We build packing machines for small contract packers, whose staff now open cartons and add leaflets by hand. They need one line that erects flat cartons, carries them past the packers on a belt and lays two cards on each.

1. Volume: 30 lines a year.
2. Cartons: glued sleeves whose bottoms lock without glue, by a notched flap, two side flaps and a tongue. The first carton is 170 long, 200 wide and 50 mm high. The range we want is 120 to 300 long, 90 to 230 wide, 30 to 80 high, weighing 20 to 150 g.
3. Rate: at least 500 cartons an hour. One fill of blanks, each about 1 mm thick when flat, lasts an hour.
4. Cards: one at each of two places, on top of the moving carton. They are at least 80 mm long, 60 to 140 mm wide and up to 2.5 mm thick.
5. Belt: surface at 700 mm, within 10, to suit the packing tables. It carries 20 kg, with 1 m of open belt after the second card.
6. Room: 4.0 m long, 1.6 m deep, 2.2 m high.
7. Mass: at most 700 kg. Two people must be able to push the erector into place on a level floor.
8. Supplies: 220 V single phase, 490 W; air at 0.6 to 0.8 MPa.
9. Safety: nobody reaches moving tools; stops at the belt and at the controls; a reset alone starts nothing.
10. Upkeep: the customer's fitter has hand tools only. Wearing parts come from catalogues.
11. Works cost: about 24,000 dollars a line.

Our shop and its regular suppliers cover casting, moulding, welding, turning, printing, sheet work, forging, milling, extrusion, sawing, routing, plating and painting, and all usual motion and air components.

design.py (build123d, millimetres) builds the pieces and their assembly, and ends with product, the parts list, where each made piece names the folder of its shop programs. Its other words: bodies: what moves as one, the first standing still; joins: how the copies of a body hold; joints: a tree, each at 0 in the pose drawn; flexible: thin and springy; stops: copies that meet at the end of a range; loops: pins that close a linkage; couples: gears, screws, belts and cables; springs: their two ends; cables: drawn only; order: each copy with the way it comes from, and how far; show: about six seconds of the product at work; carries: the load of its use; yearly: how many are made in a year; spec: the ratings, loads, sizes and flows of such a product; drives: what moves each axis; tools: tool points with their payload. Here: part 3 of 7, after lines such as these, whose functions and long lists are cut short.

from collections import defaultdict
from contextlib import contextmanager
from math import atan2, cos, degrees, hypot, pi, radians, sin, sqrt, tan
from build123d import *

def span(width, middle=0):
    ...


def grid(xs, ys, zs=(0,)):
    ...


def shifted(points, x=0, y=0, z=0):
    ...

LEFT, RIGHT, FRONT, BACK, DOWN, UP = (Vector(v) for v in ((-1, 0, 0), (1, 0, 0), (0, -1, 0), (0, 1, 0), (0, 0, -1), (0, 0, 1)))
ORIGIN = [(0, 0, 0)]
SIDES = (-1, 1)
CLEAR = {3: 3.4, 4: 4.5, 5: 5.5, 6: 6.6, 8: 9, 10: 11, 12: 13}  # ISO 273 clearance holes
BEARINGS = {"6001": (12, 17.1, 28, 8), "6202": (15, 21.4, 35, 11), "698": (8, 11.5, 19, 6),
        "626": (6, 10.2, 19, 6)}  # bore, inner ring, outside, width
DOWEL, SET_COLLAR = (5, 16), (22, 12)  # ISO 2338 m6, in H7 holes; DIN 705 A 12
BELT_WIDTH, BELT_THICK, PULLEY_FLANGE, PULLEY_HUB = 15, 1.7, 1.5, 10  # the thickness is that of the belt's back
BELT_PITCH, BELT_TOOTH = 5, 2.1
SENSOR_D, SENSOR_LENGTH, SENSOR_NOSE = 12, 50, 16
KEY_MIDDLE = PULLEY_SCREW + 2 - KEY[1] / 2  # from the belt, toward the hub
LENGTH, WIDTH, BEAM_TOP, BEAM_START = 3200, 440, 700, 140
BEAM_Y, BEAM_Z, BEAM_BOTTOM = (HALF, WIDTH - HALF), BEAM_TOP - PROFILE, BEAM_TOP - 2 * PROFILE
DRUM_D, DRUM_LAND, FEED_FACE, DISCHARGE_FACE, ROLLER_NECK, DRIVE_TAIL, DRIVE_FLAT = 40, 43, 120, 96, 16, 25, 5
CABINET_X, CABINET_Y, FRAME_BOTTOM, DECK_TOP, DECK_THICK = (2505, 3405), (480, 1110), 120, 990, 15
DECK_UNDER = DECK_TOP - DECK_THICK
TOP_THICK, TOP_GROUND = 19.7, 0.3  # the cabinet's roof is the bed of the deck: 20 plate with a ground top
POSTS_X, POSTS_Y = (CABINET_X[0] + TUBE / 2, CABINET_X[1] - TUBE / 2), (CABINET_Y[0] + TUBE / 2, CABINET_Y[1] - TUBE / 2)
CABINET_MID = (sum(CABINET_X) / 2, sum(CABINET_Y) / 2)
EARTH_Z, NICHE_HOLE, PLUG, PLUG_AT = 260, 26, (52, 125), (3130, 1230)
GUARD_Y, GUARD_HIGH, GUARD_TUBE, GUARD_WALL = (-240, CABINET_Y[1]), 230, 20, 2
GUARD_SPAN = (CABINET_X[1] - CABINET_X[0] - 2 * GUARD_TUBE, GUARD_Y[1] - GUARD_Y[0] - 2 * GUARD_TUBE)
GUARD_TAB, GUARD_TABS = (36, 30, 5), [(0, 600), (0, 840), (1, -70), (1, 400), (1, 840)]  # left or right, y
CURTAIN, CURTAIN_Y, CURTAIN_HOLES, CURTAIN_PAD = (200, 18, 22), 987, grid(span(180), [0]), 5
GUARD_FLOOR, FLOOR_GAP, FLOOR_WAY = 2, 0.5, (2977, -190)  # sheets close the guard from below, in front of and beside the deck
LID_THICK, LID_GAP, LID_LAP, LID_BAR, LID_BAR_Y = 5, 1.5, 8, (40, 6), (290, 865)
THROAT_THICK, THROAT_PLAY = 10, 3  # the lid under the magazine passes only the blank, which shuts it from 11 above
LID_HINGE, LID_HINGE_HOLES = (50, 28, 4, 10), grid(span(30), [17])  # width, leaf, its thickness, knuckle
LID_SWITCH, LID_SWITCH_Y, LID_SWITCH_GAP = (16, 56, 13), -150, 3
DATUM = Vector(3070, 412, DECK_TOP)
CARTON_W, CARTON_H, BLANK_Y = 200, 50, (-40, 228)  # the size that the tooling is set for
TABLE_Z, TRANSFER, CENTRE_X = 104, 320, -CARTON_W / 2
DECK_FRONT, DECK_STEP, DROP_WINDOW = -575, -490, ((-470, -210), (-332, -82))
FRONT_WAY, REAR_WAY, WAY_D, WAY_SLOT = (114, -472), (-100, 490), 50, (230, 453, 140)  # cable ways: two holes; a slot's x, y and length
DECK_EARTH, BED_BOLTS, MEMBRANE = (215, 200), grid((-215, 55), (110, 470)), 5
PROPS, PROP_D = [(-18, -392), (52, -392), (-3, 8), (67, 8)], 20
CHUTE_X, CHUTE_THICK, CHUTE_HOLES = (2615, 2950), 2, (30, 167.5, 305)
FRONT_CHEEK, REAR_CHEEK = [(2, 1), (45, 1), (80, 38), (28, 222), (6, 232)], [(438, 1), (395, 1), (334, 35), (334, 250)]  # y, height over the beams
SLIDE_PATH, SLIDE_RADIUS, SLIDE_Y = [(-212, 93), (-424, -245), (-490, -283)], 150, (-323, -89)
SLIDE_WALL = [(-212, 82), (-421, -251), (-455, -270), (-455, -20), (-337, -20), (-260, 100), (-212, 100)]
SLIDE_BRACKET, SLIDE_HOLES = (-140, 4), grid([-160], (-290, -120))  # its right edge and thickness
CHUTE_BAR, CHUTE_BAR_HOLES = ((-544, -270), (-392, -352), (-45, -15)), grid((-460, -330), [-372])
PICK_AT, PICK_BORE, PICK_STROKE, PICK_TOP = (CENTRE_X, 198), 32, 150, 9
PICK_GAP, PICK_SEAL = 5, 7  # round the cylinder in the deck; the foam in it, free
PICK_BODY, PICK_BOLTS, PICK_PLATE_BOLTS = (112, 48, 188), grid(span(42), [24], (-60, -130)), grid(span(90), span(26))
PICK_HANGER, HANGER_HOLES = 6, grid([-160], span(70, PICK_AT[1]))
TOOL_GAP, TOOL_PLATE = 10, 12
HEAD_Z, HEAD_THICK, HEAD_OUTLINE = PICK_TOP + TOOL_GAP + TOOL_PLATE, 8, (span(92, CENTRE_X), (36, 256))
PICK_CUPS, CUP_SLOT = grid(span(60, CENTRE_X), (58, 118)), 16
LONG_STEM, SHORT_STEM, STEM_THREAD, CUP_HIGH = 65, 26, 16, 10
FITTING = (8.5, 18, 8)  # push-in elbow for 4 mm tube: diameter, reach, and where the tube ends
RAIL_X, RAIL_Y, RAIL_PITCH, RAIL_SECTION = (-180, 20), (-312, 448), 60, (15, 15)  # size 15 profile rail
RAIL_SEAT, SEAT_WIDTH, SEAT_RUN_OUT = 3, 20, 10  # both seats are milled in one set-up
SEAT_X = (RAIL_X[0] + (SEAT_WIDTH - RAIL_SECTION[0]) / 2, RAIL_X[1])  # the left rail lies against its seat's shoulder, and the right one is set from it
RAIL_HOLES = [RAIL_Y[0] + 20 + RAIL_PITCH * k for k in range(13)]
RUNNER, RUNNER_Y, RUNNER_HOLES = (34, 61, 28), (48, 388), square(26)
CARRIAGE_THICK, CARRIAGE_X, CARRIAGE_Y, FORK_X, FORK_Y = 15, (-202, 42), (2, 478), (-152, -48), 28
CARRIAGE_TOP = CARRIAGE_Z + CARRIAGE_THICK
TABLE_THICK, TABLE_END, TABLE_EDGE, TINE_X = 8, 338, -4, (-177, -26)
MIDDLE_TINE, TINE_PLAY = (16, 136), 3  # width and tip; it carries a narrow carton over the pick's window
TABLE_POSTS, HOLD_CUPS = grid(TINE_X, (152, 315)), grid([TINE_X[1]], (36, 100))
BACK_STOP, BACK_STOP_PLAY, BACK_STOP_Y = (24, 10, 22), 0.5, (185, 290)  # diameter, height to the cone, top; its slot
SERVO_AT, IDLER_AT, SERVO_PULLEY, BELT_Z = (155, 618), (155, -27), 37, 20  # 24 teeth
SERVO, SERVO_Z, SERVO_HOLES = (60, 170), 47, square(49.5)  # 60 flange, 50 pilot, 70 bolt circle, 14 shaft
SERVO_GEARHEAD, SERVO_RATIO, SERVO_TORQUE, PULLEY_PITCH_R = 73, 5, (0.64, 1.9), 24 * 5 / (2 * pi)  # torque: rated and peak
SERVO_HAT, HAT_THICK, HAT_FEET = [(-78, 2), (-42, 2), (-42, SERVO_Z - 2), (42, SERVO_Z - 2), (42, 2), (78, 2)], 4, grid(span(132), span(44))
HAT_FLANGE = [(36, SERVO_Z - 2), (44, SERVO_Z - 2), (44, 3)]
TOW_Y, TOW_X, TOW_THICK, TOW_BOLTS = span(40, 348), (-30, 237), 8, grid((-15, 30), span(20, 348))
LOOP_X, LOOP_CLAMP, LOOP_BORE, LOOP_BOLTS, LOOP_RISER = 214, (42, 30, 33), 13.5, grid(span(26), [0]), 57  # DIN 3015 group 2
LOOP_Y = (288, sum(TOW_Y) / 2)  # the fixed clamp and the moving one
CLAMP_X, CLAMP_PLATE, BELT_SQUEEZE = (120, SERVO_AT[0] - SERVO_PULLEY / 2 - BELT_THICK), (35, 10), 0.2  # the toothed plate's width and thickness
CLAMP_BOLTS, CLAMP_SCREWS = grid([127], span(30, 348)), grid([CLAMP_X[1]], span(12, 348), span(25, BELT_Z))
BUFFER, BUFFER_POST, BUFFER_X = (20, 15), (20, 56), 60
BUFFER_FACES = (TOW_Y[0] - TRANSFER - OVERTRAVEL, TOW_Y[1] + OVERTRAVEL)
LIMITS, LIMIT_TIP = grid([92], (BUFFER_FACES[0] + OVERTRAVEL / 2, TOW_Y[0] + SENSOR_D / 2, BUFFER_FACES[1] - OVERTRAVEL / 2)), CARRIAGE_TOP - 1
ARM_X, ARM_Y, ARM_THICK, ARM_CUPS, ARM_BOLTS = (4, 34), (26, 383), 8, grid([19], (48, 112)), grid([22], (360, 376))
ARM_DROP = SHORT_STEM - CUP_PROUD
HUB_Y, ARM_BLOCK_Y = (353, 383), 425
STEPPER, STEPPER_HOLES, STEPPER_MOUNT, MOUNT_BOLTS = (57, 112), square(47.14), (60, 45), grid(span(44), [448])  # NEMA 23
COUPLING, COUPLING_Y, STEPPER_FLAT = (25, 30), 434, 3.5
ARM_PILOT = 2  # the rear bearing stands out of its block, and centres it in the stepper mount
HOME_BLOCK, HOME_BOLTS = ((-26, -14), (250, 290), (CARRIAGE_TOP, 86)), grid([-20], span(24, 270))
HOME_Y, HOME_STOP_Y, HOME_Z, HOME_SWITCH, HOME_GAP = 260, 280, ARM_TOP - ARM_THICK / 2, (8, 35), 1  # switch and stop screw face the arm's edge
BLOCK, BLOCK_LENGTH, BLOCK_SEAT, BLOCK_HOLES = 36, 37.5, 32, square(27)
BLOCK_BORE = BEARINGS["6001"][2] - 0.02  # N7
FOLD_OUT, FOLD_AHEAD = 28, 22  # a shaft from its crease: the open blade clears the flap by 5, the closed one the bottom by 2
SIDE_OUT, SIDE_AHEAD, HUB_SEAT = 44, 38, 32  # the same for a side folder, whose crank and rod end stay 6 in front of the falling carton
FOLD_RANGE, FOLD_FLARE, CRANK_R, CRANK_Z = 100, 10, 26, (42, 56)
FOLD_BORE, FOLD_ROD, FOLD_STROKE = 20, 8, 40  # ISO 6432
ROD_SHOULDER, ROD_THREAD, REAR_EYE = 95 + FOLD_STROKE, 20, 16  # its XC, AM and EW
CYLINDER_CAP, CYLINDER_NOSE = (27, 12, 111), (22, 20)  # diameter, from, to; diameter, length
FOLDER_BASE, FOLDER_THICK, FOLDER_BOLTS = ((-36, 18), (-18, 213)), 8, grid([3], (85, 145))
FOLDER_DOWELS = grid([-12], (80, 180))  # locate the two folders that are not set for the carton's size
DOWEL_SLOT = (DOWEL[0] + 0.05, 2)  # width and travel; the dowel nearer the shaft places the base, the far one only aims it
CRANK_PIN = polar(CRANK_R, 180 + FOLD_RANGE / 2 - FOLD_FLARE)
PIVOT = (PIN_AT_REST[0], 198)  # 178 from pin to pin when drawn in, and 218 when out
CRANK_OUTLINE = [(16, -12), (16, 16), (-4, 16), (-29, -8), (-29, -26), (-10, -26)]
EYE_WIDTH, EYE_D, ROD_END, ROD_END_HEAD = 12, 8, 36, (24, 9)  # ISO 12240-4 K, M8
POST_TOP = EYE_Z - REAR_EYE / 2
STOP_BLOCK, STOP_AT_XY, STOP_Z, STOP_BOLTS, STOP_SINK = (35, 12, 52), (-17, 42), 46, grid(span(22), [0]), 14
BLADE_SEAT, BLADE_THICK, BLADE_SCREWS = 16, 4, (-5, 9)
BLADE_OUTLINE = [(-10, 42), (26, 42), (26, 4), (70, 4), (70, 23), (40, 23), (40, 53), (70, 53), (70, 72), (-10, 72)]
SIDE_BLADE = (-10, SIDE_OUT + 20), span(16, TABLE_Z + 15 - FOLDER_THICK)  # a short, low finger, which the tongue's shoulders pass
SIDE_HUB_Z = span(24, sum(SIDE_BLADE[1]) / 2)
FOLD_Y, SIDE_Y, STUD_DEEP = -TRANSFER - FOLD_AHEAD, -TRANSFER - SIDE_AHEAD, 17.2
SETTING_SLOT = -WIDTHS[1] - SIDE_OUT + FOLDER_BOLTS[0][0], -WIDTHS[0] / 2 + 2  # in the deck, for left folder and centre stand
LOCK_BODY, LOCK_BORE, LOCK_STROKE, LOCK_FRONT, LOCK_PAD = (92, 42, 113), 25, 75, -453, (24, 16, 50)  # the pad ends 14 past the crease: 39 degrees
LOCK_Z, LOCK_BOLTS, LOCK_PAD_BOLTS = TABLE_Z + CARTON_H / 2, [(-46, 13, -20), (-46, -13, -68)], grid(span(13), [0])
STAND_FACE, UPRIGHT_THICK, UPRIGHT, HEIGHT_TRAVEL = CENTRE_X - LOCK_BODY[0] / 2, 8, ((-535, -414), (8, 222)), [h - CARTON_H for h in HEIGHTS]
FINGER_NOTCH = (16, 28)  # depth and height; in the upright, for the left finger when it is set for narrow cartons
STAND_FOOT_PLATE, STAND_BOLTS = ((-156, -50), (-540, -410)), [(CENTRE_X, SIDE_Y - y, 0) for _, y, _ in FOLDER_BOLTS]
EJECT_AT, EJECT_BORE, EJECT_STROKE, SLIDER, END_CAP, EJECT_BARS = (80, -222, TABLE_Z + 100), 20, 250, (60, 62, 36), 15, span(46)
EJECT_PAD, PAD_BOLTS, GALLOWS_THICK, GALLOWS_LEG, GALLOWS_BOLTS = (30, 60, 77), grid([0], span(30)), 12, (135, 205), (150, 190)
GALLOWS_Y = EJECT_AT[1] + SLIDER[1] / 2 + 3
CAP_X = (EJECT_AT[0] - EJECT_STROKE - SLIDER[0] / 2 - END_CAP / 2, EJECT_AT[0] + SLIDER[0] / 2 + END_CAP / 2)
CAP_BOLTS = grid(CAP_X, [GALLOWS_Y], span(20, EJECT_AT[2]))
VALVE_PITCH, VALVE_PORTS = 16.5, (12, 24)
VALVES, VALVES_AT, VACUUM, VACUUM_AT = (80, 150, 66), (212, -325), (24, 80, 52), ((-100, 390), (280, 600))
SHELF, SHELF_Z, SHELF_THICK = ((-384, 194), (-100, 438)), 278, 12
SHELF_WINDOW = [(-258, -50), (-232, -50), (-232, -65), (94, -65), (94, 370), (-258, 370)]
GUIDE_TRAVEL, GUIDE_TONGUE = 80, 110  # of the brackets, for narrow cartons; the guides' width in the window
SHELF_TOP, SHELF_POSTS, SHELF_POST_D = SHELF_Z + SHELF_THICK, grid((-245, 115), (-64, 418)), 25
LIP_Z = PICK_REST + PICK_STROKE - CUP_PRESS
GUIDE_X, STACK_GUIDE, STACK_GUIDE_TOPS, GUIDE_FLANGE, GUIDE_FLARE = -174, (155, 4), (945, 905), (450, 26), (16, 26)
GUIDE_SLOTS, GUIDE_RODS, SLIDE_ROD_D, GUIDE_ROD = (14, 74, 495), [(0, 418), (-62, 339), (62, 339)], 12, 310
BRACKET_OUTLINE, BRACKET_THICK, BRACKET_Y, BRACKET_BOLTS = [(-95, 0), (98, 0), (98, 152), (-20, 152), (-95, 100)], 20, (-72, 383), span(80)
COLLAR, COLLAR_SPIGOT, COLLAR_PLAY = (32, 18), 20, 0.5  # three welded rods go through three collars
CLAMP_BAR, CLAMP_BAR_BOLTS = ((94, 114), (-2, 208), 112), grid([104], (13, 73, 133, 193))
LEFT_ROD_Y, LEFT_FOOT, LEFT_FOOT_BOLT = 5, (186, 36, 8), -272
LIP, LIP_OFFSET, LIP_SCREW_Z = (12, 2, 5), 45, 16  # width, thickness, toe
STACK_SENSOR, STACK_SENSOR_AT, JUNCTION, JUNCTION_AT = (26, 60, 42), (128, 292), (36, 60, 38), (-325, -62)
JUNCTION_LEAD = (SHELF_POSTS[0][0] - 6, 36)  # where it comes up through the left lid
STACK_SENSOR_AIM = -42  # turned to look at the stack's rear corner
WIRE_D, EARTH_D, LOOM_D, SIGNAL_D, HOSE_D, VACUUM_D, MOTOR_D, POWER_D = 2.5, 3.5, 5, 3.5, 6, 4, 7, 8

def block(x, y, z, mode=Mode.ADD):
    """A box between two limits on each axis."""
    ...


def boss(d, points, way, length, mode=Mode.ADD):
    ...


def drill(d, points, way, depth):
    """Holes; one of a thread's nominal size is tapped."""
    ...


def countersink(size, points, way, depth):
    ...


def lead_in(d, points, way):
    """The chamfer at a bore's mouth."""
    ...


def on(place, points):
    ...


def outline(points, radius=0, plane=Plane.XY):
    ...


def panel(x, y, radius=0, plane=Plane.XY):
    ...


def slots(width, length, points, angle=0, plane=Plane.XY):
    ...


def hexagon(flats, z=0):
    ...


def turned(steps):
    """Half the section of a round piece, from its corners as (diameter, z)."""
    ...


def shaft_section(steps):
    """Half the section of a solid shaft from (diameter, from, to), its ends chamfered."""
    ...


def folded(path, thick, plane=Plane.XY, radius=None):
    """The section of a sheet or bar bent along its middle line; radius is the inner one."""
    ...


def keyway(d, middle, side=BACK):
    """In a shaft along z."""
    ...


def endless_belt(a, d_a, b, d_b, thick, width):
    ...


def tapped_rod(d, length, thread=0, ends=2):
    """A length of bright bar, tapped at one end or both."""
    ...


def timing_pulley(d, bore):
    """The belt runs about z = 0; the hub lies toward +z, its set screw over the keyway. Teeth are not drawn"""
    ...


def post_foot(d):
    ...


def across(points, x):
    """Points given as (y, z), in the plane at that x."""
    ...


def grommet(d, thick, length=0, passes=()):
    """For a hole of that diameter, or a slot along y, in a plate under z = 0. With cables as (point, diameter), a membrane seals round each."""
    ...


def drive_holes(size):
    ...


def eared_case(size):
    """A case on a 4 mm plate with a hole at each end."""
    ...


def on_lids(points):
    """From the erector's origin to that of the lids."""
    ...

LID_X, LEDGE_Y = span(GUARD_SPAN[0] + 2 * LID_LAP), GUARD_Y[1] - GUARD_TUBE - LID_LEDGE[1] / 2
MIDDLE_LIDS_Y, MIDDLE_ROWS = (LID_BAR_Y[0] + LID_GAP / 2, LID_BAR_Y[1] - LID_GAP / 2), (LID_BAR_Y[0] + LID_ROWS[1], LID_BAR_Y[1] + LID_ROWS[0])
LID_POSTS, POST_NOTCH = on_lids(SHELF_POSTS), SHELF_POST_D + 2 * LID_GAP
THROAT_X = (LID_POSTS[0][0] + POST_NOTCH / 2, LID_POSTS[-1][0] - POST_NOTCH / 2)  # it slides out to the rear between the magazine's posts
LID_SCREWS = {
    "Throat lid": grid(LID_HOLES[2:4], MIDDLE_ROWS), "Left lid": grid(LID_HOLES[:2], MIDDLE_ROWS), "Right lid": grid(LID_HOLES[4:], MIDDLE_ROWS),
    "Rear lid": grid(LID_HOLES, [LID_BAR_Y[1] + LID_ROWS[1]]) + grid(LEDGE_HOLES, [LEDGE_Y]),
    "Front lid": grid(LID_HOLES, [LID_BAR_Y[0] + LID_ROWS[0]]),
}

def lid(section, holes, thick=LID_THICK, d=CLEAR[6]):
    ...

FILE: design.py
def make_rear_lid():
    with BuildPart() as part:
        lid(panel(LID_X, (LID_BAR_Y[1] + LID_GAP / 2, GUARD_Y[1] - GUARD_TUBE - LID_GAP), 4), LID_SCREWS["Rear lid"])
    return part.part


def side_lid(name, k, notches):
    """Left (0) or right (1) of the throat; notches are (x, y, width) of what passes it."""
    side = SIDES[k]
    edge, corners = THROAT_X[k] + side * LID_GAP, []
    for x, y, wide in sorted(notches, key=lambda notch: notch[1]):
        floor, (near, far) = x + side * wide / 2, span(wide, y)
        corners += [(edge, near), (floor, near), (floor, far), (edge, far)]
    front, rear = MIDDLE_LIDS_Y
    with BuildPart() as part:
        lid(outline([(LID_X[k], front), (edge, front), *corners, (edge, rear), (LID_X[k], rear)][::-side], 4), LID_SCREWS[name])
    return part.part


def make_left_lid():
    return side_lid("Left lid", 0, [(x, y, POST_NOTCH) for x, y, _ in LID_POSTS[:2]] + [(*on_lids([JUNCTION_LEAD])[0][:2], 10)])


def make_right_lid():
    return side_lid("Right lid", 1, [(x, y, POST_NOTCH) for x, y, _ in LID_POSTS[2:]])


def make_throat_lid():
    corners = [(-CARTON_W - THROAT_PLAY, BLANK_Y[0] - THROAT_PLAY), (CARTON_H + THROAT_PLAY, BLANK_Y[1] + THROAT_PLAY)]
    (left, front, _), (right, rear, _) = on_lids(corners)
    with BuildPart() as part:
        lid(panel(THROAT_X, MIDDLE_LIDS_Y, 4), LID_SCREWS["Throat lid"], THROAT_THICK)
        extrude(panel((left, right), (front, rear), THROAT_PLAY), THROAT_THICK, mode=Mode.SUBTRACT)
    return part.part


def hinge_leaf(side, knuckles):
    """The pin lies along x; the leaf lies on the lid toward that side."""
    wide, long, thick, d = LID_HINGE
    block(span(wide), (side * (d / 2 + 0.5), side * long), (-d / 2, thick - d / 2))
    for x in knuckles:
        boss(d, [(x[0], 0, 0)], RIGHT, x[1] - x[0])
        block(x, (0, side * long / 2), (-d / 2, thick - d / 2))
    drill(CLEAR[5], [(x, side * y, -d / 2) for x, y, _ in LID_HINGE_HOLES], UP, thick)


def make_hatch_hinge_base():  # its lugs stop the hatch upright
    wide, _, thick, d = LID_HINGE
    knuckles = [(-wide / 2, -d), (d, wide / 2)]
    with BuildPart() as part:
        hinge_leaf(1, knuckles)
        boss(thick, [(-d, 0, 0)], RIGHT, 2 * d)
        for x in knuckles:
            block(x, (thick - d / 2, d / 2), (0, d))
    return part.part


def make_hatch_hinge_leaf():
    _, _, thick, d = LID_HINGE
    with BuildPart() as part:
        hinge_leaf(-1, [span(2 * d - 0.2)])
        drill(thick + 0.06, [(-d, 0, 0)], RIGHT, 2 * d)
    return part.part


def make_hatch_switch():
    return eared_case(LID_SWITCH)


def make_hatch_actuator():
    return eared_case(LID_SWITCH)


def make_switch_pad():
    with BuildPart() as part:
        block(span(LID_SWITCH[0]), span(LID_SWITCH[1] + 30), (-CURTAIN_PAD, 0))
        drill(4, drive_holes(LID_SWITCH), DOWN, CURTAIN_PAD)
    return part.part


DECK_EDGE = (DATUM.X + DECK_STEP - FLOOR_GAP, DATUM.Y + DECK_FRONT - FLOOR_GAP)


def make_front_guard_floor():
    with BuildPart() as part:
        extrude(panel(span(GUARD_SPAN[0] - 2 * FLOOR_GAP, CABINET_MID[0]), (GUARD_Y[0] + 10, DECK_EDGE[1]), 2), -GUARD_FLOOR)
        drill(NICHE_HOLE, [FLOOR_WAY], DOWN, GUARD_FLOOR)
    return part.part


def make_side_guard_floor():
    with BuildPart() as part:
        extrude(panel((CABINET_X[0] + 10, DECK_EDGE[0]), (DECK_EDGE[1] + FLOOR_GAP, CABINET_Y[0] - FLOOR_GAP), 7), -GUARD_FLOOR)
    return part.part


def guard_tab_points():
    reach = GUARD_TUBE + GUARD_TAB[0] * 2 / 3
    return [(CABINET_X[k] + (reach, -reach)[k], y, DECK_TOP) for k, y in GUARD_TABS]


# ---- Deck and chute

def from_datum(points):
    return shifted(points, *-DATUM)


def across_y(points, y):
    """Points given as (x, z), in the plane at that y."""
    return [(x, y, z) for x, z in points]


def turned_holes(size, at):
    return shifted([(y, x, z) for x, y, z in drive_holes(size)], *at)


def on_right_folder(points):
    return [(SIDE_OUT - i, SIDE_Y - f, 0) for i, f, _ in points]


BUFFER_POSTS = [(BUFFER_X, face + side * (BUFFER[1] + BUFFER_POST[0] / 2), 0) for face, side in zip(BUFFER_FACES, SIDES)]
GALLOWS_FEET = grid(GALLOWS_BOLTS, [GALLOWS_Y + GALLOWS_THICK / 2])
CORNER_BOLTS = from_datum(grid(POSTS_X, POSTS_Y, [DECK_TOP]))
RAIL_SEATS = [(span(SEAT_WIDTH, x), (RAIL_Y[0] - SEAT_RUN_OUT, RAIL_Y[1] + SEAT_RUN_OUT)) for x in SEAT_X]


def round_the_pick(gap, radius):
    return panel(span(PICK_BODY[1] + 2 * gap, PICK_AT[0]), span(PICK_BODY[0] + 2 * gap, PICK_AT[1]), radius)


def make_cabinet_top():  # its windows clear what hangs under the deck
    (left, front, _), (right, back, _) = from_datum(list(zip(CABINET_X, CABINET_Y)))
    left_post, (x, y, _) = SHELF_POSTS[1::2]
    with BuildPart() as part:
        with BuildSketch():
            add(panel((left, right), (front, back), 6))
            add(panel((HANGER_HOLES[0][0] - 22, PICK_AT[0] + 36), span(PICK_BODY[0] + 24, PICK_AT[1]), 8), mode=Mode.SUBTRACT)
            add(slots(WAY_D + 20, WAY_SLOT[2], [WAY_SLOT], 90), mode=Mode.SUBTRACT)
            add(slots(26, 56, shifted([DECK_EARTH], y=28), 90), mode=Mode.SUBTRACT)
            add(panel((BUFFER_X - 13, x + 13), (LIMITS[1][1] - 13, y + 13), 12), mode=Mode.SUBTRACT)
        extrude(amount=-TOP_THICK)
        drill(WAY_D + 20, [REAR_WAY], DOWN, TOP_THICK)
        drill(26, [left_post], DOWN, TOP_THICK)
        drill(CLEAR[10], CORNER_BOLTS, DOWN, TOP_THICK)
        drill(8, BED_BOLTS, DOWN, TOP_THICK)
    return part.part

def make_deck():
    (left, front, _), (right, back, _) = from_datum(list(zip(CABINET_X, CABINET_Y)))
    tapped = {
        4: grid(RAIL_X, RAIL_HOLES) + turned_holes(VALVES, VALVES_AT) + [p for at in VACUUM_AT for p in shifted(drive_holes(VACUUM), *at)],
        6: shifted(HAT_FEET, *SERVO_AT) + on_right_folder(FOLDER_BOLTS) + SLIDE_HOLES + from_datum(guard_tab_points()) + shifted(LOOP_BOLTS, LOOP_X,
            LOOP_Y[0]) + [DECK_EARTH],
        8: HANGER_HOLES + [IDLER_AT],
        SENSOR_D: LIMITS,
    }
    clear = {6: CHUTE_BAR_HOLES + GALLOWS_FEET, 8: SHELF_POSTS + BUFFER_POSTS + BED_BOLTS, 10: CORNER_BOLTS}
    with BuildPart() as part:
        with BuildSketch():
            add(outline([(left, front), (DECK_STEP, front), (DECK_STEP, DECK_FRONT), (right, DECK_FRONT), (right, back), (left, back)], 6))
            add(panel(*DROP_WINDOW, 10), mode=Mode.SUBTRACT)
            add(round_the_pick(PICK_GAP, 8), mode=Mode.SUBTRACT)
            add(slots(20, SETTING_SLOT[1] - SETTING_SLOT[0], [(sum(SETTING_SLOT) / 2, y) for _, y, _ in STAND_BOLTS]), mode=Mode.SUBTRACT)
            add(slots(WAY_D, WAY_SLOT[2], [WAY_SLOT], 90), mode=Mode.SUBTRACT)
        extrude(amount=-DECK_THICK)
        for seat in RAIL_SEATS:
            extrude(panel(*seat, 6), -RAIL_SEAT, mode=Mode.SUBTRACT)
        drill(DOWEL[0], on_right_folder(FOLDER_DOWELS), DOWN, DECK_THICK)
        for d, points in tapped.items():
            drill(d, points, DOWN, DECK_THICK)
        for d, points in clear.items():
            drill(CLEAR[d], points, DOWN, DECK_THICK)
        drill(WAY_D, [FRONT_WAY, REAR_WAY], DOWN, DECK_THICK)
        countersink(6, PROPS, DOWN, DECK_THICK)
    return part.part


def make_deck_grommet():
    return grommet(WAY_D, DECK_THICK)


def cables_through(x, y, length=0):
    """Those that rise through a way in the deck, as (point, diameter) from its middle."""
    middle, found = DATUM + (x, y, -DECK_THICK / 2), []
    for cable in cables:
        points = [Vector(point) - middle for _, point, _ in cable["through"]]
        found += [((round(a.X, 1), round(a.Y, 1), 0), cable["d"]) for a, b in zip(points, points[1:])
                if a.Z * b.Z < 0 and abs(a.X) < WAY_D / 2 and abs(a.Y) < (WAY_D + length) / 2]
    return found


def make_slot_seal():
    return grommet(WAY_D, DECK_THICK, WAY_SLOT[2], cables_through(*WAY_SLOT))


def make_way_seal():
    return grommet(WAY_D, DECK_THICK, passes=cables_through(*REAR_WAY))


def make_pick_seal():
    with BuildPart() as part:
        extrude(round_the_pick(PICK_GAP, 8), -DECK_THICK)
        extrude(round_the_pick(PICK_GAP - PICK_SEAL, 1), -DECK_THICK, mode=Mode.SUBTRACT)
    return part.part


def make_prop_foot():
    return post_foot(PROP_D)


def make_deck_prop():
    with BuildPart() as part:
        boss(PROP_D, ORIGIN, UP, DECK_UNDER - BEAM_TOP)
        drill(6, [(0, 0, DECK_UNDER - BEAM_TOP)], DOWN, 21)
    return part.part


def chute_cheek(path, y):
    with BuildPart() as part:
        extrude(folded(path, CHUTE_THICK, Plane.YZ), CHUTE_X[1] - CHUTE_X[0], dir=RIGHT)
        drill(CLEAR[6], grid(CHUTE_HOLES, [y]), UP, CHUTE_THICK)
    return part.part


def make_front_chute_cheek():
    return chute_cheek(FRONT_CHEEK, BEAM_Y[0])


def make_rear_chute_cheek():
    return chute_cheek(REAR_CHEEK, BEAM_Y[1])


def make_chute_slide():
    with BuildPart() as part:
        extrude(folded(SLIDE_PATH, CHUTE_THICK, Plane.XZ.offset(-SLIDE_Y[0]), SLIDE_RADIUS), SLIDE_Y[1] - SLIDE_Y[0], dir=BACK)
    return part.part


def make_slide_wall():
    with BuildPart() as part:
        extrude(outline(SLIDE_WALL, 4, Plane.XZ), CHUTE_THICK, dir=BACK)
    return part.part


def make_slide_bracket():  # its left edge meets the slide's underside
    (x0, z0), (x1, z1), _ = SLIDE_PATH
    slope = atan2(z0 - z1, x0 - x1)
    left = x0 - (z0 + DECK_THICK) / tan(slope) + CHUTE_THICK / 2 / sin(slope)
    with BuildPart() as part:
        extrude(panel((left, SLIDE_BRACKET[0]), SLIDE_Y, 1), -SLIDE_BRACKET[1])
        drill(CLEAR[6], SLIDE_HOLES, DOWN, SLIDE_BRACKET[1])
    return part.part


def make_chute_bar():
    with BuildPart() as part:
        block(*CHUTE_BAR)
        drill(6, shifted(CHUTE_BAR_HOLES, z=-DECK_THICK), DOWN, 20)
    return part.part


# ---- Pick and lock cylinders, cups

def guided_body(size, bore, stroke_length, guide):
    """Its front face is z = 0, and its plate moves toward +z."""
    wide, thick, length = size
    extrude(panel(span(wide), span(thick), 3), -length)
    drill(bore, [(0, 0, -20)], DOWN, stroke_length + 10)
    drill(bore / 2, ORIGIN, DOWN, 20)
    drill(guide, grid(span(0.7 * wide), [0]), DOWN, length)


def guided_slide(size, bore, stroke_length, guide):
    wide, thick, length = size
    extrude(panel(span(wide - 2), span(thick - 4), 3, Plane.XY.offset(TOOL_GAP)), TOOL_PLATE)
    boss(bore / 2 - 0.06, [(0, 0, TOOL_GAP)], DOWN, TOOL_GAP + 20 + stroke_length)
    boss(bore - 0.06, [(0, 0, -20 - stroke_length)], DOWN, 10)
    boss(guide - 0.06, grid(span(0.7 * wide), [0], [TOOL_GAP]), DOWN, TOOL_GAP + length)


def make_pick_cylinder():
    with BuildPart() as part:
        guided_body(PICK_BODY, PICK_BORE, PICK_STROKE, 20)
        drill(8, PICK_BOLTS, FRONT, 14)
    return part.part


def make_pick_slide():
    with BuildPart() as part:
        guided_slide(PICK_BODY, PICK_BORE, PICK_STROKE, 20)
        drill(6, shifted(PICK_PLATE_BOLTS, z=TOOL_GAP), UP, TOOL_PLATE)
    return part.part


PICK = Pos(*PICK_AT, PICK_TOP) * Rot(0, 0, 90)


def make_pick_hanger():
    wall, under = PICK_AT[0] - (PICK_BODY[1] + PICK_HANGER) / 2, -DECK_THICK - PICK_HANGER / 2
    with BuildPart() as part:
        extrude(folded([(HANGER_HOLES[0][0] - 16, under), (wall, under), (wall, -145)], PICK_HANGER, Plane.XZ.offset(-PICK_AT[1])), PICK_BODY[0] / 2,
                both=True)
        drill(CLEAR[8], shifted(HANGER_HOLES, z=-DECK_THICK), DOWN, PICK_HANGER)
        drill(CLEAR[8], on(PICK, PICK_BOLTS), LEFT, PICK_HANGER)
    return part.part


def make_pick_head():  # forked, to pass the table's middle tine
    (x, y), (left, right), root = HEAD_OUTLINE, span(MIDDLE_TINE[0] + 2 * TINE_PLAY, CENTRE_X), MIDDLE_TINE[1] + 2 * TINE_PLAY
    with BuildPart() as part:
        extrude(outline([(x[0], y[0]), (left, y[0]), (left, root), (right, root), (right, y[0]), (x[1], y[0]), (x[1], y[1]), (x[0], y[1])], 8),
                HEAD_THICK)
        extrude(slots(10.5, CUP_SLOT, PICK_CUPS, 90), HEAD_THICK, mode=Mode.SUBTRACT)
        drill(CLEAR[6], [(p.X, p.Y) for p in on(PICK, PICK_PLATE_BOLTS)], UP, HEAD_THICK)
    return part.part


def cup_stem(high):
    """A sprung stem whose hexagon bears at z = 0, with its vacuum bore and push-in fitting."""
    top, (fitting, reach, socket) = high - CUP_HIGH, FITTING
    with BuildPart() as part:
        boss(10, [(0, 0, -STEM_THREAD)], UP, STEM_THREAD + top)
        extrude(hexagon(14), 5)
        boss(6, [(0, 0, top)], UP, 4)
        boss(fitting, [(0, 0, top - 6)], BACK, reach)
        drill(3, [(0, 0, top - 8)], UP, 12)
        drill(2.5, [(0, 0, top - 6)], BACK, reach)
        drill(VACUUM_D, [(0, socket, top - 6)], BACK, reach)
    return part.part


def suction_cup(d):
    with BuildPart() as part:
        revolve(turned([(6, 0), (12, 0), (12, 4), (d, CUP_HIGH - 1), (d, CUP_HIGH), (d - 3, CUP_HIGH), (6, 5)]), Axis.Z)
    return part.part


def make_long_stem():
    return cup_stem(LONG_STEM)


def make_short_stem():
    return cup_stem(SHORT_STEM)


def make_large_cup():
    return suction_cup(30)


def make_small_cup():
    return suction_cup(20)


LOCK_PLATE_BOLTS = shifted(LOCK_PAD_BOLTS, z=TOOL_GAP + TOOL_PLATE)


def make_lock_cylinder():
    with BuildPart() as part:
        guided_body(LOCK_BODY, LOCK_BORE, LOCK_STROKE, 16)
        drill(6, LOCK_BOLTS, RIGHT, 14)
    return part.part


def make_lock_slide():
    with BuildPart() as part:
        guided_slide(LOCK_BODY, LOCK_BORE, LOCK_STROKE, 16)
        drill(4, LOCK_PLATE_BOLTS, DOWN, TOOL_PLATE - 1)
    return part.part


def make_lock_pad():
    wide, high, length = LOCK_PAD
    with BuildPart() as part:
        block(span(wide), span(high), (0, length))
        drill(CLEAR[4], LOCK_PAD_BOLTS, UP, length)
        drill(7.5, shifted(LOCK_PAD_BOLTS, z=length), DOWN, length - 22)
    return part.part


# ---- Transfer

def make_guide_rail():
    wide, high = RAIL_SECTION
    with BuildPart() as part:
        block(span(wide), RAIL_Y, (0, high))
        for side in SIDES:
            block((side * (wide / 2 - 2), side * wide), RAIL_Y, (5, 9), Mode.SUBTRACT)
        drill(CLEAR[4], grid([0], RAIL_HOLES), UP, high)
        drill(7.5, grid([0], RAIL_HOLES, [high]), DOWN, 5)
    return part.part


def make_runner():
    wide, length, high = RUNNER
    with BuildPart() as part:
        block(span(wide), span(length), (5.03, high))
        block(span(RAIL_SECTION[0] - 3.94), span(length), (0, 9), Mode.SUBTRACT)
        block(span(RAIL_SECTION[0] + 0.06), span(length), (8.97, RAIL_SECTION[1] + 0.03), Mode.SUBTRACT)
        drill(4, shifted(RUNNER_HOLES, z=high), DOWN, 7)
    return part.part


def forked(x, y, radius, tine=()):
    """A plate with a window for the pick, open to the rear."""
    return outline([(x[0], y[0]), (x[1], y[0]), (x[1], y[1]), (FORK_X[1], y[1]), (FORK_X[1], FORK_Y), *tine, (FORK_X[0], FORK_Y), (FORK_X[0], y[1]),
            (x[0], y[1])], radius)


RUNNER_BOLTS = [p for x, y, _ in grid(RAIL_X, RUNNER_Y) for p in shifted(RUNNER_HOLES, x, y)]


def make_carriage():
    with BuildPart() as part:
        extrude(forked(CARRIAGE_X, CARRIAGE_Y, 4), CARRIAGE_THICK)
        drill(CLEAR[4], RUNNER_BOLTS, UP, CARRIAGE_THICK)
        countersink(6, TABLE_POSTS + MOUNT_BOLTS, UP, CARRIAGE_THICK)
        countersink(5, HOME_BOLTS, UP, CARRIAGE_THICK)
        drill(6, TOW_BOLTS, UP, CARRIAGE_THICK)
        drill(10, HOLD_CUPS, UP, CARRIAGE_THICK)
    return part.part


def make_carton_table():
    (left, right), tip = span(MIDDLE_TINE[0], CENTRE_X), MIDDLE_TINE[1]
    tine = [(right, FORK_Y), (right, tip), (left, tip), (left, FORK_Y)]
    with BuildPart() as part:
        extrude(forked((CARRIAGE_X[0], TABLE_EDGE), (CARRIAGE_Y[0], TABLE_END), 4, tine), -TABLE_THICK)
        countersink(6, TABLE_POSTS, DOWN, TABLE_THICK)
        drill(32, HOLD_CUPS, DOWN, TABLE_THICK)
        extrude(slots(CLEAR[6], BACK_STOP_Y[1] - BACK_STOP_Y[0], grid(TINE_X, [sum(BACK_STOP_Y) / 2]), 90), -TABLE_THICK, mode=Mode.SUBTRACT)
    return part.part


def make_back_stop():  # takes the folders' and the lock pusher's thrust; the cone leads the blank in
    d, high, top = BACK_STOP
    with BuildPart() as part:
        revolve(turned([(0, 0), (d, 0), (d, high), (d - 10, top), (0, top)]), Axis.Z)
        drill(6, ORIGIN, UP, top)
    return part.part


def make_table_post():
    return tapped_rod(16, TABLE_Z - TABLE_THICK - CARRIAGE_TOP, 6)


def make_servo_stool():  # its rear flange keeps a finger through the mesh from the pulley
    with BuildPart() as part:
        extrude(folded(SERVO_HAT, HAT_THICK, Plane.XZ, HAT_THICK), 38, both=True)
        extrude(folded(HAT_FLANGE, HAT_THICK, Plane.YZ, HAT_THICK), SERVO[0] / 2 + 2, both=True)
        extrude(slots(CLEAR[6], 10, HAT_FEET, 90), HAT_THICK, mode=Mode.SUBTRACT)
        drill(50.2, [(0, 0, SERVO_Z)], DOWN, HAT_THICK)
        drill(CLEAR[5], shifted(SERVO_HOLES, z=SERVO_Z), DOWN, HAT_THICK)
    return part.part


def make_servo_motor():
    wide, length = SERVO
    with BuildPart() as part:
        extrude(panel(span(wide), span(wide), 5), length)
        for x, y, _ in SERVO_HOLES:
            for z in ((7, SERVO_GEARHEAD - 25), (SERVO_GEARHEAD + 7, length)):
                block((x * 0.78, x * 2), (y * 0.78, y * 2), z, Mode.SUBTRACT)
        boss(50, ORIGIN, DOWN, 3)
        block((wide / 2, wide / 2 + 14), span(22), (length - 45, length - 8))
        drill(CLEAR[5], SERVO_HOLES, UP, 7)
        drill(14.1, [(0, 0, -3)], UP, 63)
        drill(31, [(0, 0, 19.9)], UP, 40.2)
    return part.part


def make_servo_output():
    with BuildPart() as part:
        revolve(shaft_section([(14, -35, 20), (30, 20, 60)]), Axis.Z)
        keyway(14, BELT_Z + KEY_MIDDLE - SERVO_Z, FRONT)
    return part.part


def make_servo_pulley():
    return timing_pulley(SERVO_PULLEY, 14)


def make_idler_pulley():
    face = BELT_WIDTH / 2 + 1
    edge, d = face + PULLEY_FLANGE, SERVO_PULLEY
    with BuildPart() as part:
        revolve(turned([(14.06, -edge), (d + 7, -edge), (d + 7, -face), (d, -face), (d, face), (d + 7, face), (d + 7, edge), (14.06, edge)]), Axis.Z)
    return part.part


def make_idler_sleeve():
    edge = BELT_WIDTH / 2 + 1.1 + PULLEY_FLANGE
    with BuildPart() as part:
        revolve(shaft_section([(20, -BELT_Z, -edge), (14, -edge, edge), (20, edge, BELT_Z - 2)]), Axis.Z)
        Hole(4.1)
    return part.part


def make_transfer_belt():
    return endless_belt(SERVO_AT, SERVO_PULLEY, IDLER_AT, SERVO_PULLEY, BELT_THICK, BELT_WIDTH)


def make_tow_arm():
    with BuildPart() as part:
        extrude(panel(TOW_X, TOW_Y, 4), TOW_THICK)
        drill(CLEAR[6], TOW_BOLTS, UP, TOW_THICK)
        drill(CLEAR[5], CLAMP_BOLTS, UP, TOW_THICK)
        countersink(6, shifted(LOOP_BOLTS, LOOP_X, LOOP_Y[1]), UP, TOW_THICK)
    return part.part


def make_loop_riser():  # gives the moving leads a bend of seven diameters' radius
    with BuildPart() as part:
        block(span(40), span(LOOP_CLAMP[1]), (0, LOOP_RISER))
        for z, way in ((0, UP), (LOOP_RISER, DOWN)):
            drill(6, shifted(LOOP_BOLTS, z=z), way, 16)
    return part.part


def make_loop_clamp():  # both halves as one piece
    wide, long, high = LOOP_CLAMP
    with BuildPart() as part:
        block(span(wide), span(long), (0, high))
        drill(LOOP_BORE, [(0, -long / 2, high / 2)], BACK, long)
        drill(CLEAR[6], LOOP_BOLTS, UP, high)
        drill(11, shifted(LOOP_BOLTS, z=high), DOWN, 7)
    return part.part


def make_belt_clamp():  # the belt's back lies on it
    with BuildPart() as part:
        block(CLAMP_X, TOW_Y, (BELT_Z - CLAMP_PLATE[0] / 2, CARRIAGE_TOP))
        drill(5, shifted(CLAMP_BOLTS, z=CARRIAGE_TOP), DOWN, 14)
        drill(5, CLAMP_SCREWS, LEFT, CLAMP_X[1] - CLAMP_X[0])
    return part.part


def make_clamp_plate():  # its grooves take eight teeth of the HTD 5M belt
    (wide, thick), face = CLAMP_PLATE, CLAMP_X[1]
    land, channel = face + BELT_THICK - BELT_SQUEEZE, span(BELT_WIDTH + 1, BELT_Z)
    grooves = [(land, TOW_Y[0] + (k + 0.5) * BELT_PITCH) for k in range(round((TOW_Y[1] - TOW_Y[0]) / BELT_PITCH))]
    with BuildPart() as part:
        block((face, face + thick), TOW_Y, span(wide, BELT_Z))
        block((face, land), TOW_Y, channel, Mode.SUBTRACT)
        extrude(slots(3.2, 2 * (BELT_TOOTH + 0.1) - 3.2, grooves, plane=Plane.XY.offset(channel[0])), channel[1] - channel[0], mode=Mode.SUBTRACT)
        drill(CLEAR[5], CLAMP_SCREWS, RIGHT, thick)
    return part.part


def make_buffer_post():
    wide, high = BUFFER_POST
    with BuildPart() as part:
        block(span(wide), span(wide), (0, high))
        drill(8, ORIGIN, UP, 24)
        drill(6, [(0, -wide / 2, CARRIAGE_TOP + TOW_THICK / 2)], BACK, wide)
    return part.part


def make_buffer():
    with BuildPart() as part:
        boss(BUFFER[0], ORIGIN, UP, BUFFER[1])
        boss(6, ORIGIN, DOWN, 14)
    return part.part


def make_proximity_switch():
    with BuildPart() as part:
        boss(SENSOR_D, ORIGIN, DOWN, SENSOR_LENGTH)
    return part.part


# ---- Opening arm and folders

def make_bearing_block():
    with BuildPart() as part:
        extrude(panel(span(BLOCK), span(BLOCK), 3), BLOCK_LENGTH)
        drill(BLOCK_BORE, ORIGIN, UP, BLOCK_SEAT)
        lead_in(BLOCK_BORE, ORIGIN, UP)
        drill(22, ORIGIN, UP, BLOCK_LENGTH)
        drill(CLEAR[4], BLOCK_HOLES, UP, BLOCK_LENGTH)
    return part.part


def block_shaft(low, high, pilot=0):
    """Its collar lies between the two bearings of a block; each end that stands out has a flat."""
    d, _, _, width = BEARINGS["6001"]
    with BuildPart() as part:
        revolve(shaft_section([(d, low, width - pilot), (ROLLER_NECK, width - pilot, BLOCK_SEAT - width), (d, BLOCK_SEAT - width, high)]), Axis.Z)
        block((-d, d), (DRIVE_FLAT, d), (CRANK_Z[0], high), Mode.SUBTRACT)
        if low:
            block((-d, d), (DRIVE_FLAT, d), (low, low + 14), Mode.SUBTRACT)
    return part.part


def make_arm_shaft():
    return block_shaft(ARM_BLOCK_Y - COUPLING_Y - 13, ARM_BLOCK_Y - HUB_Y[0], ARM_PILOT)


def make_flap_shaft():
    return block_shaft(0, CRANK_Z[1] - 1)


def make_side_shaft():
    return block_shaft(0, SIDE_HUB_Z[1])


STEPPER_FACE = ARM_BLOCK_Y + STEPPER_MOUNT[1]
COUPLING_SCREWS = (COUPLING_Y + 6, COUPLING_Y + COUPLING[1] - 6)


def make_stepper_mount():
    wide, length = STEPPER_MOUNT
    axis = Plane((0, STEPPER_FACE, TABLE_Z), x_dir=RIGHT, z_dir=BACK)
    with BuildPart() as part:
        block(span(wide), (ARM_BLOCK_Y, STEPPER_FACE), (CARRIAGE_TOP, TABLE_Z + wide / 2))
        for d, depth in ((38.1, 2), (BEARINGS["6001"][2], length)):
            drill(d, [axis.origin], FRONT, depth)
        lead_in(BEARINGS["6001"][2], [(0, ARM_BLOCK_Y, TABLE_Z)], BACK)
        lead_in(38.1, [axis.origin], FRONT)
        drill(4, on(axis.location, STEPPER_HOLES), FRONT, 16)
        drill(4, on(axis.location, shifted(BLOCK_HOLES, z=-length)), BACK, 14)
        drill(7, grid([0], COUPLING_SCREWS, [TABLE_Z]), UP, wide / 2)
        drill(6, shifted(MOUNT_BOLTS, z=CARRIAGE_TOP), UP, 20)
    return part.part


def make_stepper_motor():
    wide, length = STEPPER
    with BuildPart() as part:
        extrude(panel(span(wide), span(wide), 4), length)
        for x, y, _ in STEPPER_HOLES:
            block((x * 0.8, x * 2), (y * 0.8, y * 2), (5, length), Mode.SUBTRACT)
        boss(38.1, ORIGIN, DOWN, 1.6)
        drill(CLEAR[4], STEPPER_HOLES, UP, 5)
        drill(8.1, [(0, 0, -2)], UP, 22)
        drill(29, [(0, 0, 14.9)], UP, 80.2)
    return part.part


def make_stepper_rotor():
    with BuildPart() as part:
        revolve(shaft_section([(8, -21, 15), (28, 15, 95)]), Axis.Z)
        block(span(8), (-8, -STEPPER_FLAT), (-21, -6), Mode.SUBTRACT)
    return part.part


def make_coupling():
    d, length = COUPLING
    with BuildPart() as part:
        boss(d, ORIGIN, UP, length)
        drill(12, ORIGIN, UP, length / 2 - 1)
        drill(8, ORIGIN, UP, length)
        drill(4, grid([0], [0], (6, length - 6)), BACK, d)
    return part.part


def make_arm_hub():
    with BuildPart() as part:
        extrude(outline([(-14, 14), (14, 14), (ARM_X[1], -6), (ARM_X[1], -ARM_DROP), (ARM_X[0], -ARM_DROP), (-14, -8)], 2,
                Plane.XZ.offset(-HUB_Y[0])), HUB_Y[1] - HUB_Y[0], dir=BACK)
        drill(12, [(0, HUB_Y[0], 0)], BACK, HUB_Y[1] - HUB_Y[0])
        lead_in(12, [(0, HUB_Y[1], 0)], FRONT)
        drill(6, [(0, HUB_Y[0] + 12, 0)], UP, 14)
        drill(5, shifted(ARM_BOLTS, z=-ARM_DROP), UP, 17)
    return part.part


def make_opening_arm():
    with BuildPart() as part:
        extrude(panel(ARM_X, ARM_Y, 4), -ARM_THICK)
        extrude(slots(10.5, CUP_SLOT, ARM_CUPS, 90), -ARM_THICK, mode=Mode.SUBTRACT)
        drill(CLEAR[5], ARM_BOLTS, DOWN, ARM_THICK)
    return part.part


def make_home_block():
    x = HOME_BLOCK[0]
    with BuildPart() as part:
        block(*HOME_BLOCK)
        drill(HOME_SWITCH[0], [(x[0], HOME_Y, HOME_Z)], RIGHT, x[1] - x[0])
        drill(6, [(x[0], HOME_STOP_Y, HOME_Z)], RIGHT, x[1] - x[0])
        drill(5, shifted(HOME_BOLTS, z=CARRIAGE_TOP), UP, 15)
    return part.part


def make_home_switch():
    with BuildPart() as part:
        boss(HOME_SWITCH[0], ORIGIN, DOWN, HOME_SWITCH[1])
    return part.part


def make_folder_base():
    with BuildPart() as part:
        extrude(panel(*FOLDER_BASE, 3), FOLDER_THICK)
        drill(22, ORIGIN, UP, FOLDER_THICK)
        drill(4, BLOCK_HOLES, UP, FOLDER_THICK)
        drill(CLEAR[6], FOLDER_BOLTS, UP, FOLDER_THICK)
        drill(DOWEL[0], FOLDER_DOWELS[:1], UP, FOLDER_THICK)
        extrude(slots(*DOWEL_SLOT, FOLDER_DOWELS[1:], 90), FOLDER_THICK, mode=Mode.SUBTRACT)
        drill(4, shifted(STOP_BOLTS, *STOP_AT_XY), UP, FOLDER_THICK)
        drill(8, [PIVOT], UP, FOLDER_THICK)
    return part.part


def slot_plate(hole):
    """Bridges both setting slots from below."""
    (_, first, _), (_, last, _) = STAND_BOLTS
    with BuildPart() as part:
        extrude(panel(span(24), (last - 20, first + 20), 3), -FOLDER_THICK)
        drill(hole, grid([0], (first, last)), DOWN, FOLDER_THICK)
    return part.part


def make_nut_plate():
    return slot_plate(6)


def make_stand_strap():
    return slot_plate(CLEAR[6])


def hub_holes(thick, seat):
    """The bore is led in from both faces, as a mirrored folder has the piece turned over."""
    drill(12, ORIGIN, UP, thick)
    lead_in(12, ORIGIN, UP)
    lead_in(12, [(0, 0, thick)], DOWN)
    drill(5, [(0, 0, thick / 2)], BACK, BLADE_SEAT)
    drill(4, grid([seat], BLADE_SCREWS, [thick / 2]), LEFT, 9)


def make_crank():
    thick = CRANK_Z[1] - CRANK_Z[0]
    with BuildPart() as part:
        extrude(outline(CRANK_OUTLINE, 2), thick)
        hub_holes(thick, BLADE_SEAT)
        drill(6, [CRANK_PIN], UP, thick)
    return part.part


def make_blade_hub():
    thick = SIDE_HUB_Z[1] - SIDE_HUB_Z[0]
    with BuildPart() as part:
        extrude(panel((-12, HUB_SEAT), (-12, BLADE_SEAT), 2), thick)
        hub_holes(thick, HUB_SEAT)
    return part.part


def make_flap_blade():
    with BuildPart() as part:
        extrude(outline(BLADE_OUTLINE, 2), BLADE_THICK)
        drill(CLEAR[4], grid(BLADE_SCREWS, [sum(CRANK_Z) / 2]), UP, BLADE_THICK)
    return part.part


def make_side_blade():
    with BuildPart() as part:
        extrude(panel(*SIDE_BLADE, 6), BLADE_THICK)
        drill(CLEAR[4], grid(BLADE_SCREWS, [sum(SIDE_HUB_Z) / 2]), UP, BLADE_THICK)
    return part.part


def make_stop_block():
    wide, thick, high = STOP_BLOCK
    with BuildPart() as part:
        block(span(wide), span(thick), (0, high))
        drill(6, [(0, -thick / 2, STOP_Z)], BACK, thick)
        drill(CLEAR[4], STOP_BOLTS, UP, high)
        drill(7.5, shifted(STOP_BOLTS, z=high), DOWN, STOP_SINK)
    return part.part


def make_pivot_post():
    with BuildPart() as part:
        revolve(shaft_section([(18, 0, POST_TOP)]), Axis.Z)
        drill(8, ORIGIN, UP, 22)
        drill(6, [(0, 0, POST_TOP)], DOWN, 16)
        drill(5.5, [(-9, 0, 30)], RIGHT, 18)  # for a tommy bar
    return part.part


def shoulder_screw(length):
    with BuildPart() as part:
        revolve(shaft_section([(6, -11, 0), (EYE_D - 0.04, 0, length), (13, length, length + 5.5)]), Axis.Z)
        extrude(hexagon(4, length + 5.5), -3.5, mode=Mode.SUBTRACT)
    return part.part


def make_shoulder_screw():
    return shoulder_screw(EYE_WIDTH)


def make_pivot_screw():
    return shoulder_screw(REAR_EYE)


PISTON_AT = 85
ROD_TIP = ROD_SHOULDER + FOLD_STROKE + ROD_THREAD


def make_flap_cylinder():  # it swings about z and points along +x
    d, rear, front = CYLINDER_CAP
    with BuildPart() as part:
        boss(d, [(rear, 0, 0)], RIGHT, front - rear)
        boss(CYLINDER_NOSE[0], [(front, 0, 0)], RIGHT, CYLINDER_NOSE[1])
        extrude(slots(16, rear, [(rear / 2, 0)]), REAR_EYE / 2 - 0.1, both=True)
        drill(FOLD_BORE, [(PISTON_AT - FOLD_STROKE - 1, 0, 0)], RIGHT, FOLD_STROKE + 11)
        drill(FOLD_ROD + 0.06, [(PISTON_AT, 0, 0)], RIGHT, front)
        drill(EYE_D, [(0, 0, -REAR_EYE)], UP, 2 * REAR_EYE)
    return part.part


def make_flap_piston():
    with BuildPart() as part:
        boss(FOLD_BORE - 0.06, [(PISTON_AT, 0, 0)], RIGHT, 10)
        boss(FOLD_ROD, [(PISTON_AT, 0, 0)], RIGHT, ROD_TIP - PISTON_AT)
    return part.part


def make_flap_rod_end():
    d, thick = ROD_END_HEAD
    with BuildPart() as part:
        Cylinder(d / 2, thick)
        Cylinder(6, EYE_WIDTH - 0.2)
        boss(11.5, [(-ROD_END, 0, 0)], RIGHT, ROD_END - 8)
        drill(EYE_D, [(0, 0, -EYE_WIDTH)], UP, 2 * EYE_WIDTH)
        drill(FOLD_ROD, [(-ROD_END, 0, 0)], RIGHT, 16)
    return part.part


FLAP_Z = (TABLE_Z - FOLD_OUT, TABLE_Z + CARTON_H + FOLD_OUT)
LOCK = Plane((CENTRE_X, LOCK_FRONT, LOCK_Z), x_dir=RIGHT, z_dir=BACK).location


def on_flap_folder(k, points):
    return [(FOLD_Y - f, FLAP_Z[k] + (i, -i)[k]) for i, f, _ in points]


UPRIGHT_DOWELS = across(on_flap_folder(0, FOLDER_DOWELS), 0)


def make_folder_upright():
    low, high = HEIGHT_TRAVEL
    with BuildPart() as part:
        extrude(panel(*UPRIGHT, plane=Plane.YZ), -UPRIGHT_THICK)
        fillet(part.edges().filter_by(Axis.X).group_by(Axis.Z)[-1], 8)
        extrude(panel(span(2 * FINGER_NOTCH[0], UPRIGHT[0][1]), span(FINGER_NOTCH[1], FOLDER_THICK + sum(SIDE_BLADE[1]) / 2), 6, Plane.YZ),
                -UPRIGHT_THICK, mode=Mode.SUBTRACT)
        drill(6, across(on_flap_folder(0, FOLDER_BOLTS), 0), LEFT, UPRIGHT_THICK)
        drill(DOWEL[0], UPRIGHT_DOWELS, LEFT, UPRIGHT_THICK)
        extrude(slots(CLEAR[6], high - low, shifted(on_flap_folder(1, FOLDER_BOLTS), y=(low + high) / 2), 90, Plane.YZ), -UPRIGHT_THICK,
                mode=Mode.SUBTRACT)
        extrude(slots(CLEAR[6], (high - low) / 2, [(p.Y, p.Z + (low + high) / 4) for p in on(LOCK, LOCK_BOLTS)], 90, Plane.YZ), -UPRIGHT_THICK,
                mode=Mode.SUBTRACT)
    return part.part


def make_upright_foot():
    with BuildPart() as part:
        extrude(panel(*STAND_FOOT_PLATE, 6), UPRIGHT_THICK)
        drill(6, STAND_BOLTS, UP, UPRIGHT_THICK)
    return part.part


# ---- Ejector and valves

EJECT_BORES = [(EJECT_BORE + 2, 0), (8, EJECT_BARS[0]), (8, EJECT_BARS[1])]  # diameter, y

def make_ejector_cylinder():
    with BuildPart() as part:
        for x in CAP_X:
            block(span(END_CAP, x - EJECT_AT[0]), (-SLIDER[1] / 2, GALLOWS_Y - EJECT_AT[1]), span(SLIDER[2] - 2))
        for d, y in EJECT_BORES:
            boss(d, [(CAP_X[0] - EJECT_AT[0], y, 0)], RIGHT, CAP_X[1] - CAP_X[0])
        drill(5, shifted(CAP_BOLTS, *-Vector(EJECT_AT)), FRONT, 12)
    return part.part


def make_ejector_slider():
    with BuildPart() as part:
        Box(*SLIDER)
        for d, y in EJECT_BORES:
            drill(d + 0.08, [(-SLIDER[0] / 2, y, 0)], RIGHT, SLIDER[0])
        drill(5, shifted(PAD_BOLTS, z=-SLIDER[2] / 2), UP, 12)
    return part.part


def make_eject_pad():
    thick, wide, high = EJECT_PAD
    with BuildPart() as part:
        block(span(thick), span(wide), (-high, 0))
        drill(CLEAR[5], PAD_BOLTS, DOWN, high)
        drill(9.5, shifted(PAD_BOLTS, z=-high), UP, high - 41)
    return part.part


def make_ejector_gallows():
    low, top = span(SLIDER[2] - 2, EJECT_AT[2])
    tip = CAP_X[0] - END_CAP
    with BuildPart() as part:
        extrude(outline([(GALLOWS_LEG[0], 0), (GALLOWS_LEG[1], 0), (GALLOWS_LEG[1], top), (tip, top), (tip, low), (GALLOWS_LEG[0], low)], 4,
                Plane.XZ.offset(-GALLOWS_Y)), GALLOWS_THICK, dir=BACK)
        drill(CLEAR[5], CAP_BOLTS, BACK, GALLOWS_THICK)
        drill(6, GALLOWS_FEET, UP, 22)
    return part.part


def make_valve_terminal():
    wide, length, high = VALVES
    with BuildPart() as part:
        block(span(wide), span(length + 26), (0, 4))
        block(span(wide), span(length), (0, high / 2))
        with GridLocations(1, VALVE_PITCH, 1, 9):
            block(span(wide), span(15), (0, high))
            boss(9, grid([wide / 2], [0], VALVE_PORTS), RIGHT, 10)
        drill(CLEAR[4], drive_holes(VALVES), UP, 4)
    return part.part


def make_vacuum_generator():
    return eared_case(VACUUM)


# ---- Magazine

STACK_EYE = Pos(*STACK_SENSOR_AT, SHELF_TOP) * Rot(0, 0, STACK_SENSOR_AIM)


def bracket_feet():
    return [(GUIDE_X + x, y + side * BRACKET_THICK / 2, 0) for side, y in zip(SIDES, BRACKET_Y) for x in BRACKET_BOLTS]


def make_magazine_plate():
    with BuildPart() as part:
        extrude(panel(*SHELF, 5), -SHELF_THICK)
        extrude(outline(SHELF_WINDOW, 3), -SHELF_THICK, mode=Mode.SUBTRACT)
        extrude(slots(CLEAR[8], BRACKET_BOLTS[1] - BRACKET_BOLTS[0] + GUIDE_TRAVEL,
                [(GUIDE_X + GUIDE_TRAVEL / 2, y) for _, y, _ in bracket_feet()[::2]]), -SHELF_THICK, mode=Mode.SUBTRACT)
        countersink(8, SHELF_POSTS, DOWN, SHELF_THICK)
        drill(CLEAR[8], CLAMP_BAR_BOLTS, DOWN, SHELF_THICK)
        drill(6, [(LEFT_FOOT_BOLT, LEFT_ROD_Y)], DOWN, SHELF_THICK)
        drill(4, [(p.X, p.Y) for p in on(STACK_EYE, drive_holes(STACK_SENSOR))] + turned_holes(JUNCTION, JUNCTION_AT), DOWN, SHELF_THICK)
    return part.part


def make_magazine_post():
    return tapped_rod(SHELF_POST_D, SHELF_Z, 8)


def make_guide_bracket():
    """y = 0 faces the stack, and z = 0 stands on the plate."""
    with BuildPart() as part:
        extrude(outline(BRACKET_OUTLINE, 2, Plane.XZ), BRACKET_THICK, dir=FRONT)
        drill(COLLAR_SPIGOT, shifted(across_y(GUIDE_RODS, 0), z=-SHELF_TOP), FRONT, BRACKET_THICK)
        drill(8, grid(BRACKET_BOLTS, [-BRACKET_THICK / 2]), UP, 24)
    return part.part


def make_rod_collar():
    d, length = COLLAR
    with BuildPart() as part:
        revolve(shaft_section([(COLLAR_SPIGOT + 0.05, 1 - BRACKET_THICK, 0), (d, 0, length)]), Axis.Z)
        Hole((SLIDE_ROD_D + COLLAR_PLAY) / 2)
        drill(6, [(0, 0, length / 2)], BACK, d)
    return part.part


def stack_guide(top, lip_x):
    """y = 0 faces the stack; the flanges and the flare point away from it."""
    wide, thick = STACK_GUIDE
    middle, web = -thick / 2, wide / 2 - 2.5 * thick
    slot, pitch, low = GUIDE_SLOTS
    with BuildPart() as part:
        extrude(folded([(middle, LIP_Z + LIP[1]), (middle, top), (middle - GUIDE_FLARE[0], top + GUIDE_FLARE[1])], thick, Plane.YZ), web, both=True)
        for side in SIDES:
            block((side * GUIDE_TONGUE / 2, side * wide), (-thick, 0), (LIP_Z, SHELF_TOP + 5), Mode.SUBTRACT)
        edge = wide / 2 + middle
        extrude(folded([(-edge, -GUIDE_FLANGE[1]), (-edge, middle), (edge, middle), (edge, -GUIDE_FLANGE[1])], thick,
                Plane.XY.offset(GUIDE_FLANGE[0])), top - GUIDE_FLANGE[0] - 8, dir=UP)
        extrude(slots(slot, top - 35 - low, grid(span(pitch), [(top - 35 + low) / 2]), 90, Plane.XZ), thick, dir=FRONT, mode=Mode.SUBTRACT)
        drill(4, [(lip_x, 0, LIP_Z + LIP_SCREW_Z)], FRONT, thick)
    return part.part


def make_front_stack_guide():
    return stack_guide(STACK_GUIDE_TOPS[0], LIP_OFFSET)


def make_rear_stack_guide():
    return stack_guide(STACK_GUIDE_TOPS[1], -LIP_OFFSET)


def make_guide_rod():
    return tapped_rod(SLIDE_ROD_D, GUIDE_ROD)


def make_guide_lip():
    wide, thick, toe = LIP
    back = -STACK_GUIDE[1] - thick / 2
    with BuildPart() as part:
        extrude(folded([(back, LIP_SCREW_Z + 7), (back, -thick / 2), (toe, -thick / 2)], thick, Plane.YZ), wide / 2, both=True)
        drill(CLEAR[4], [(0, -STACK_GUIDE[1], LIP_SCREW_Z)], FRONT, thick)
    return part.part
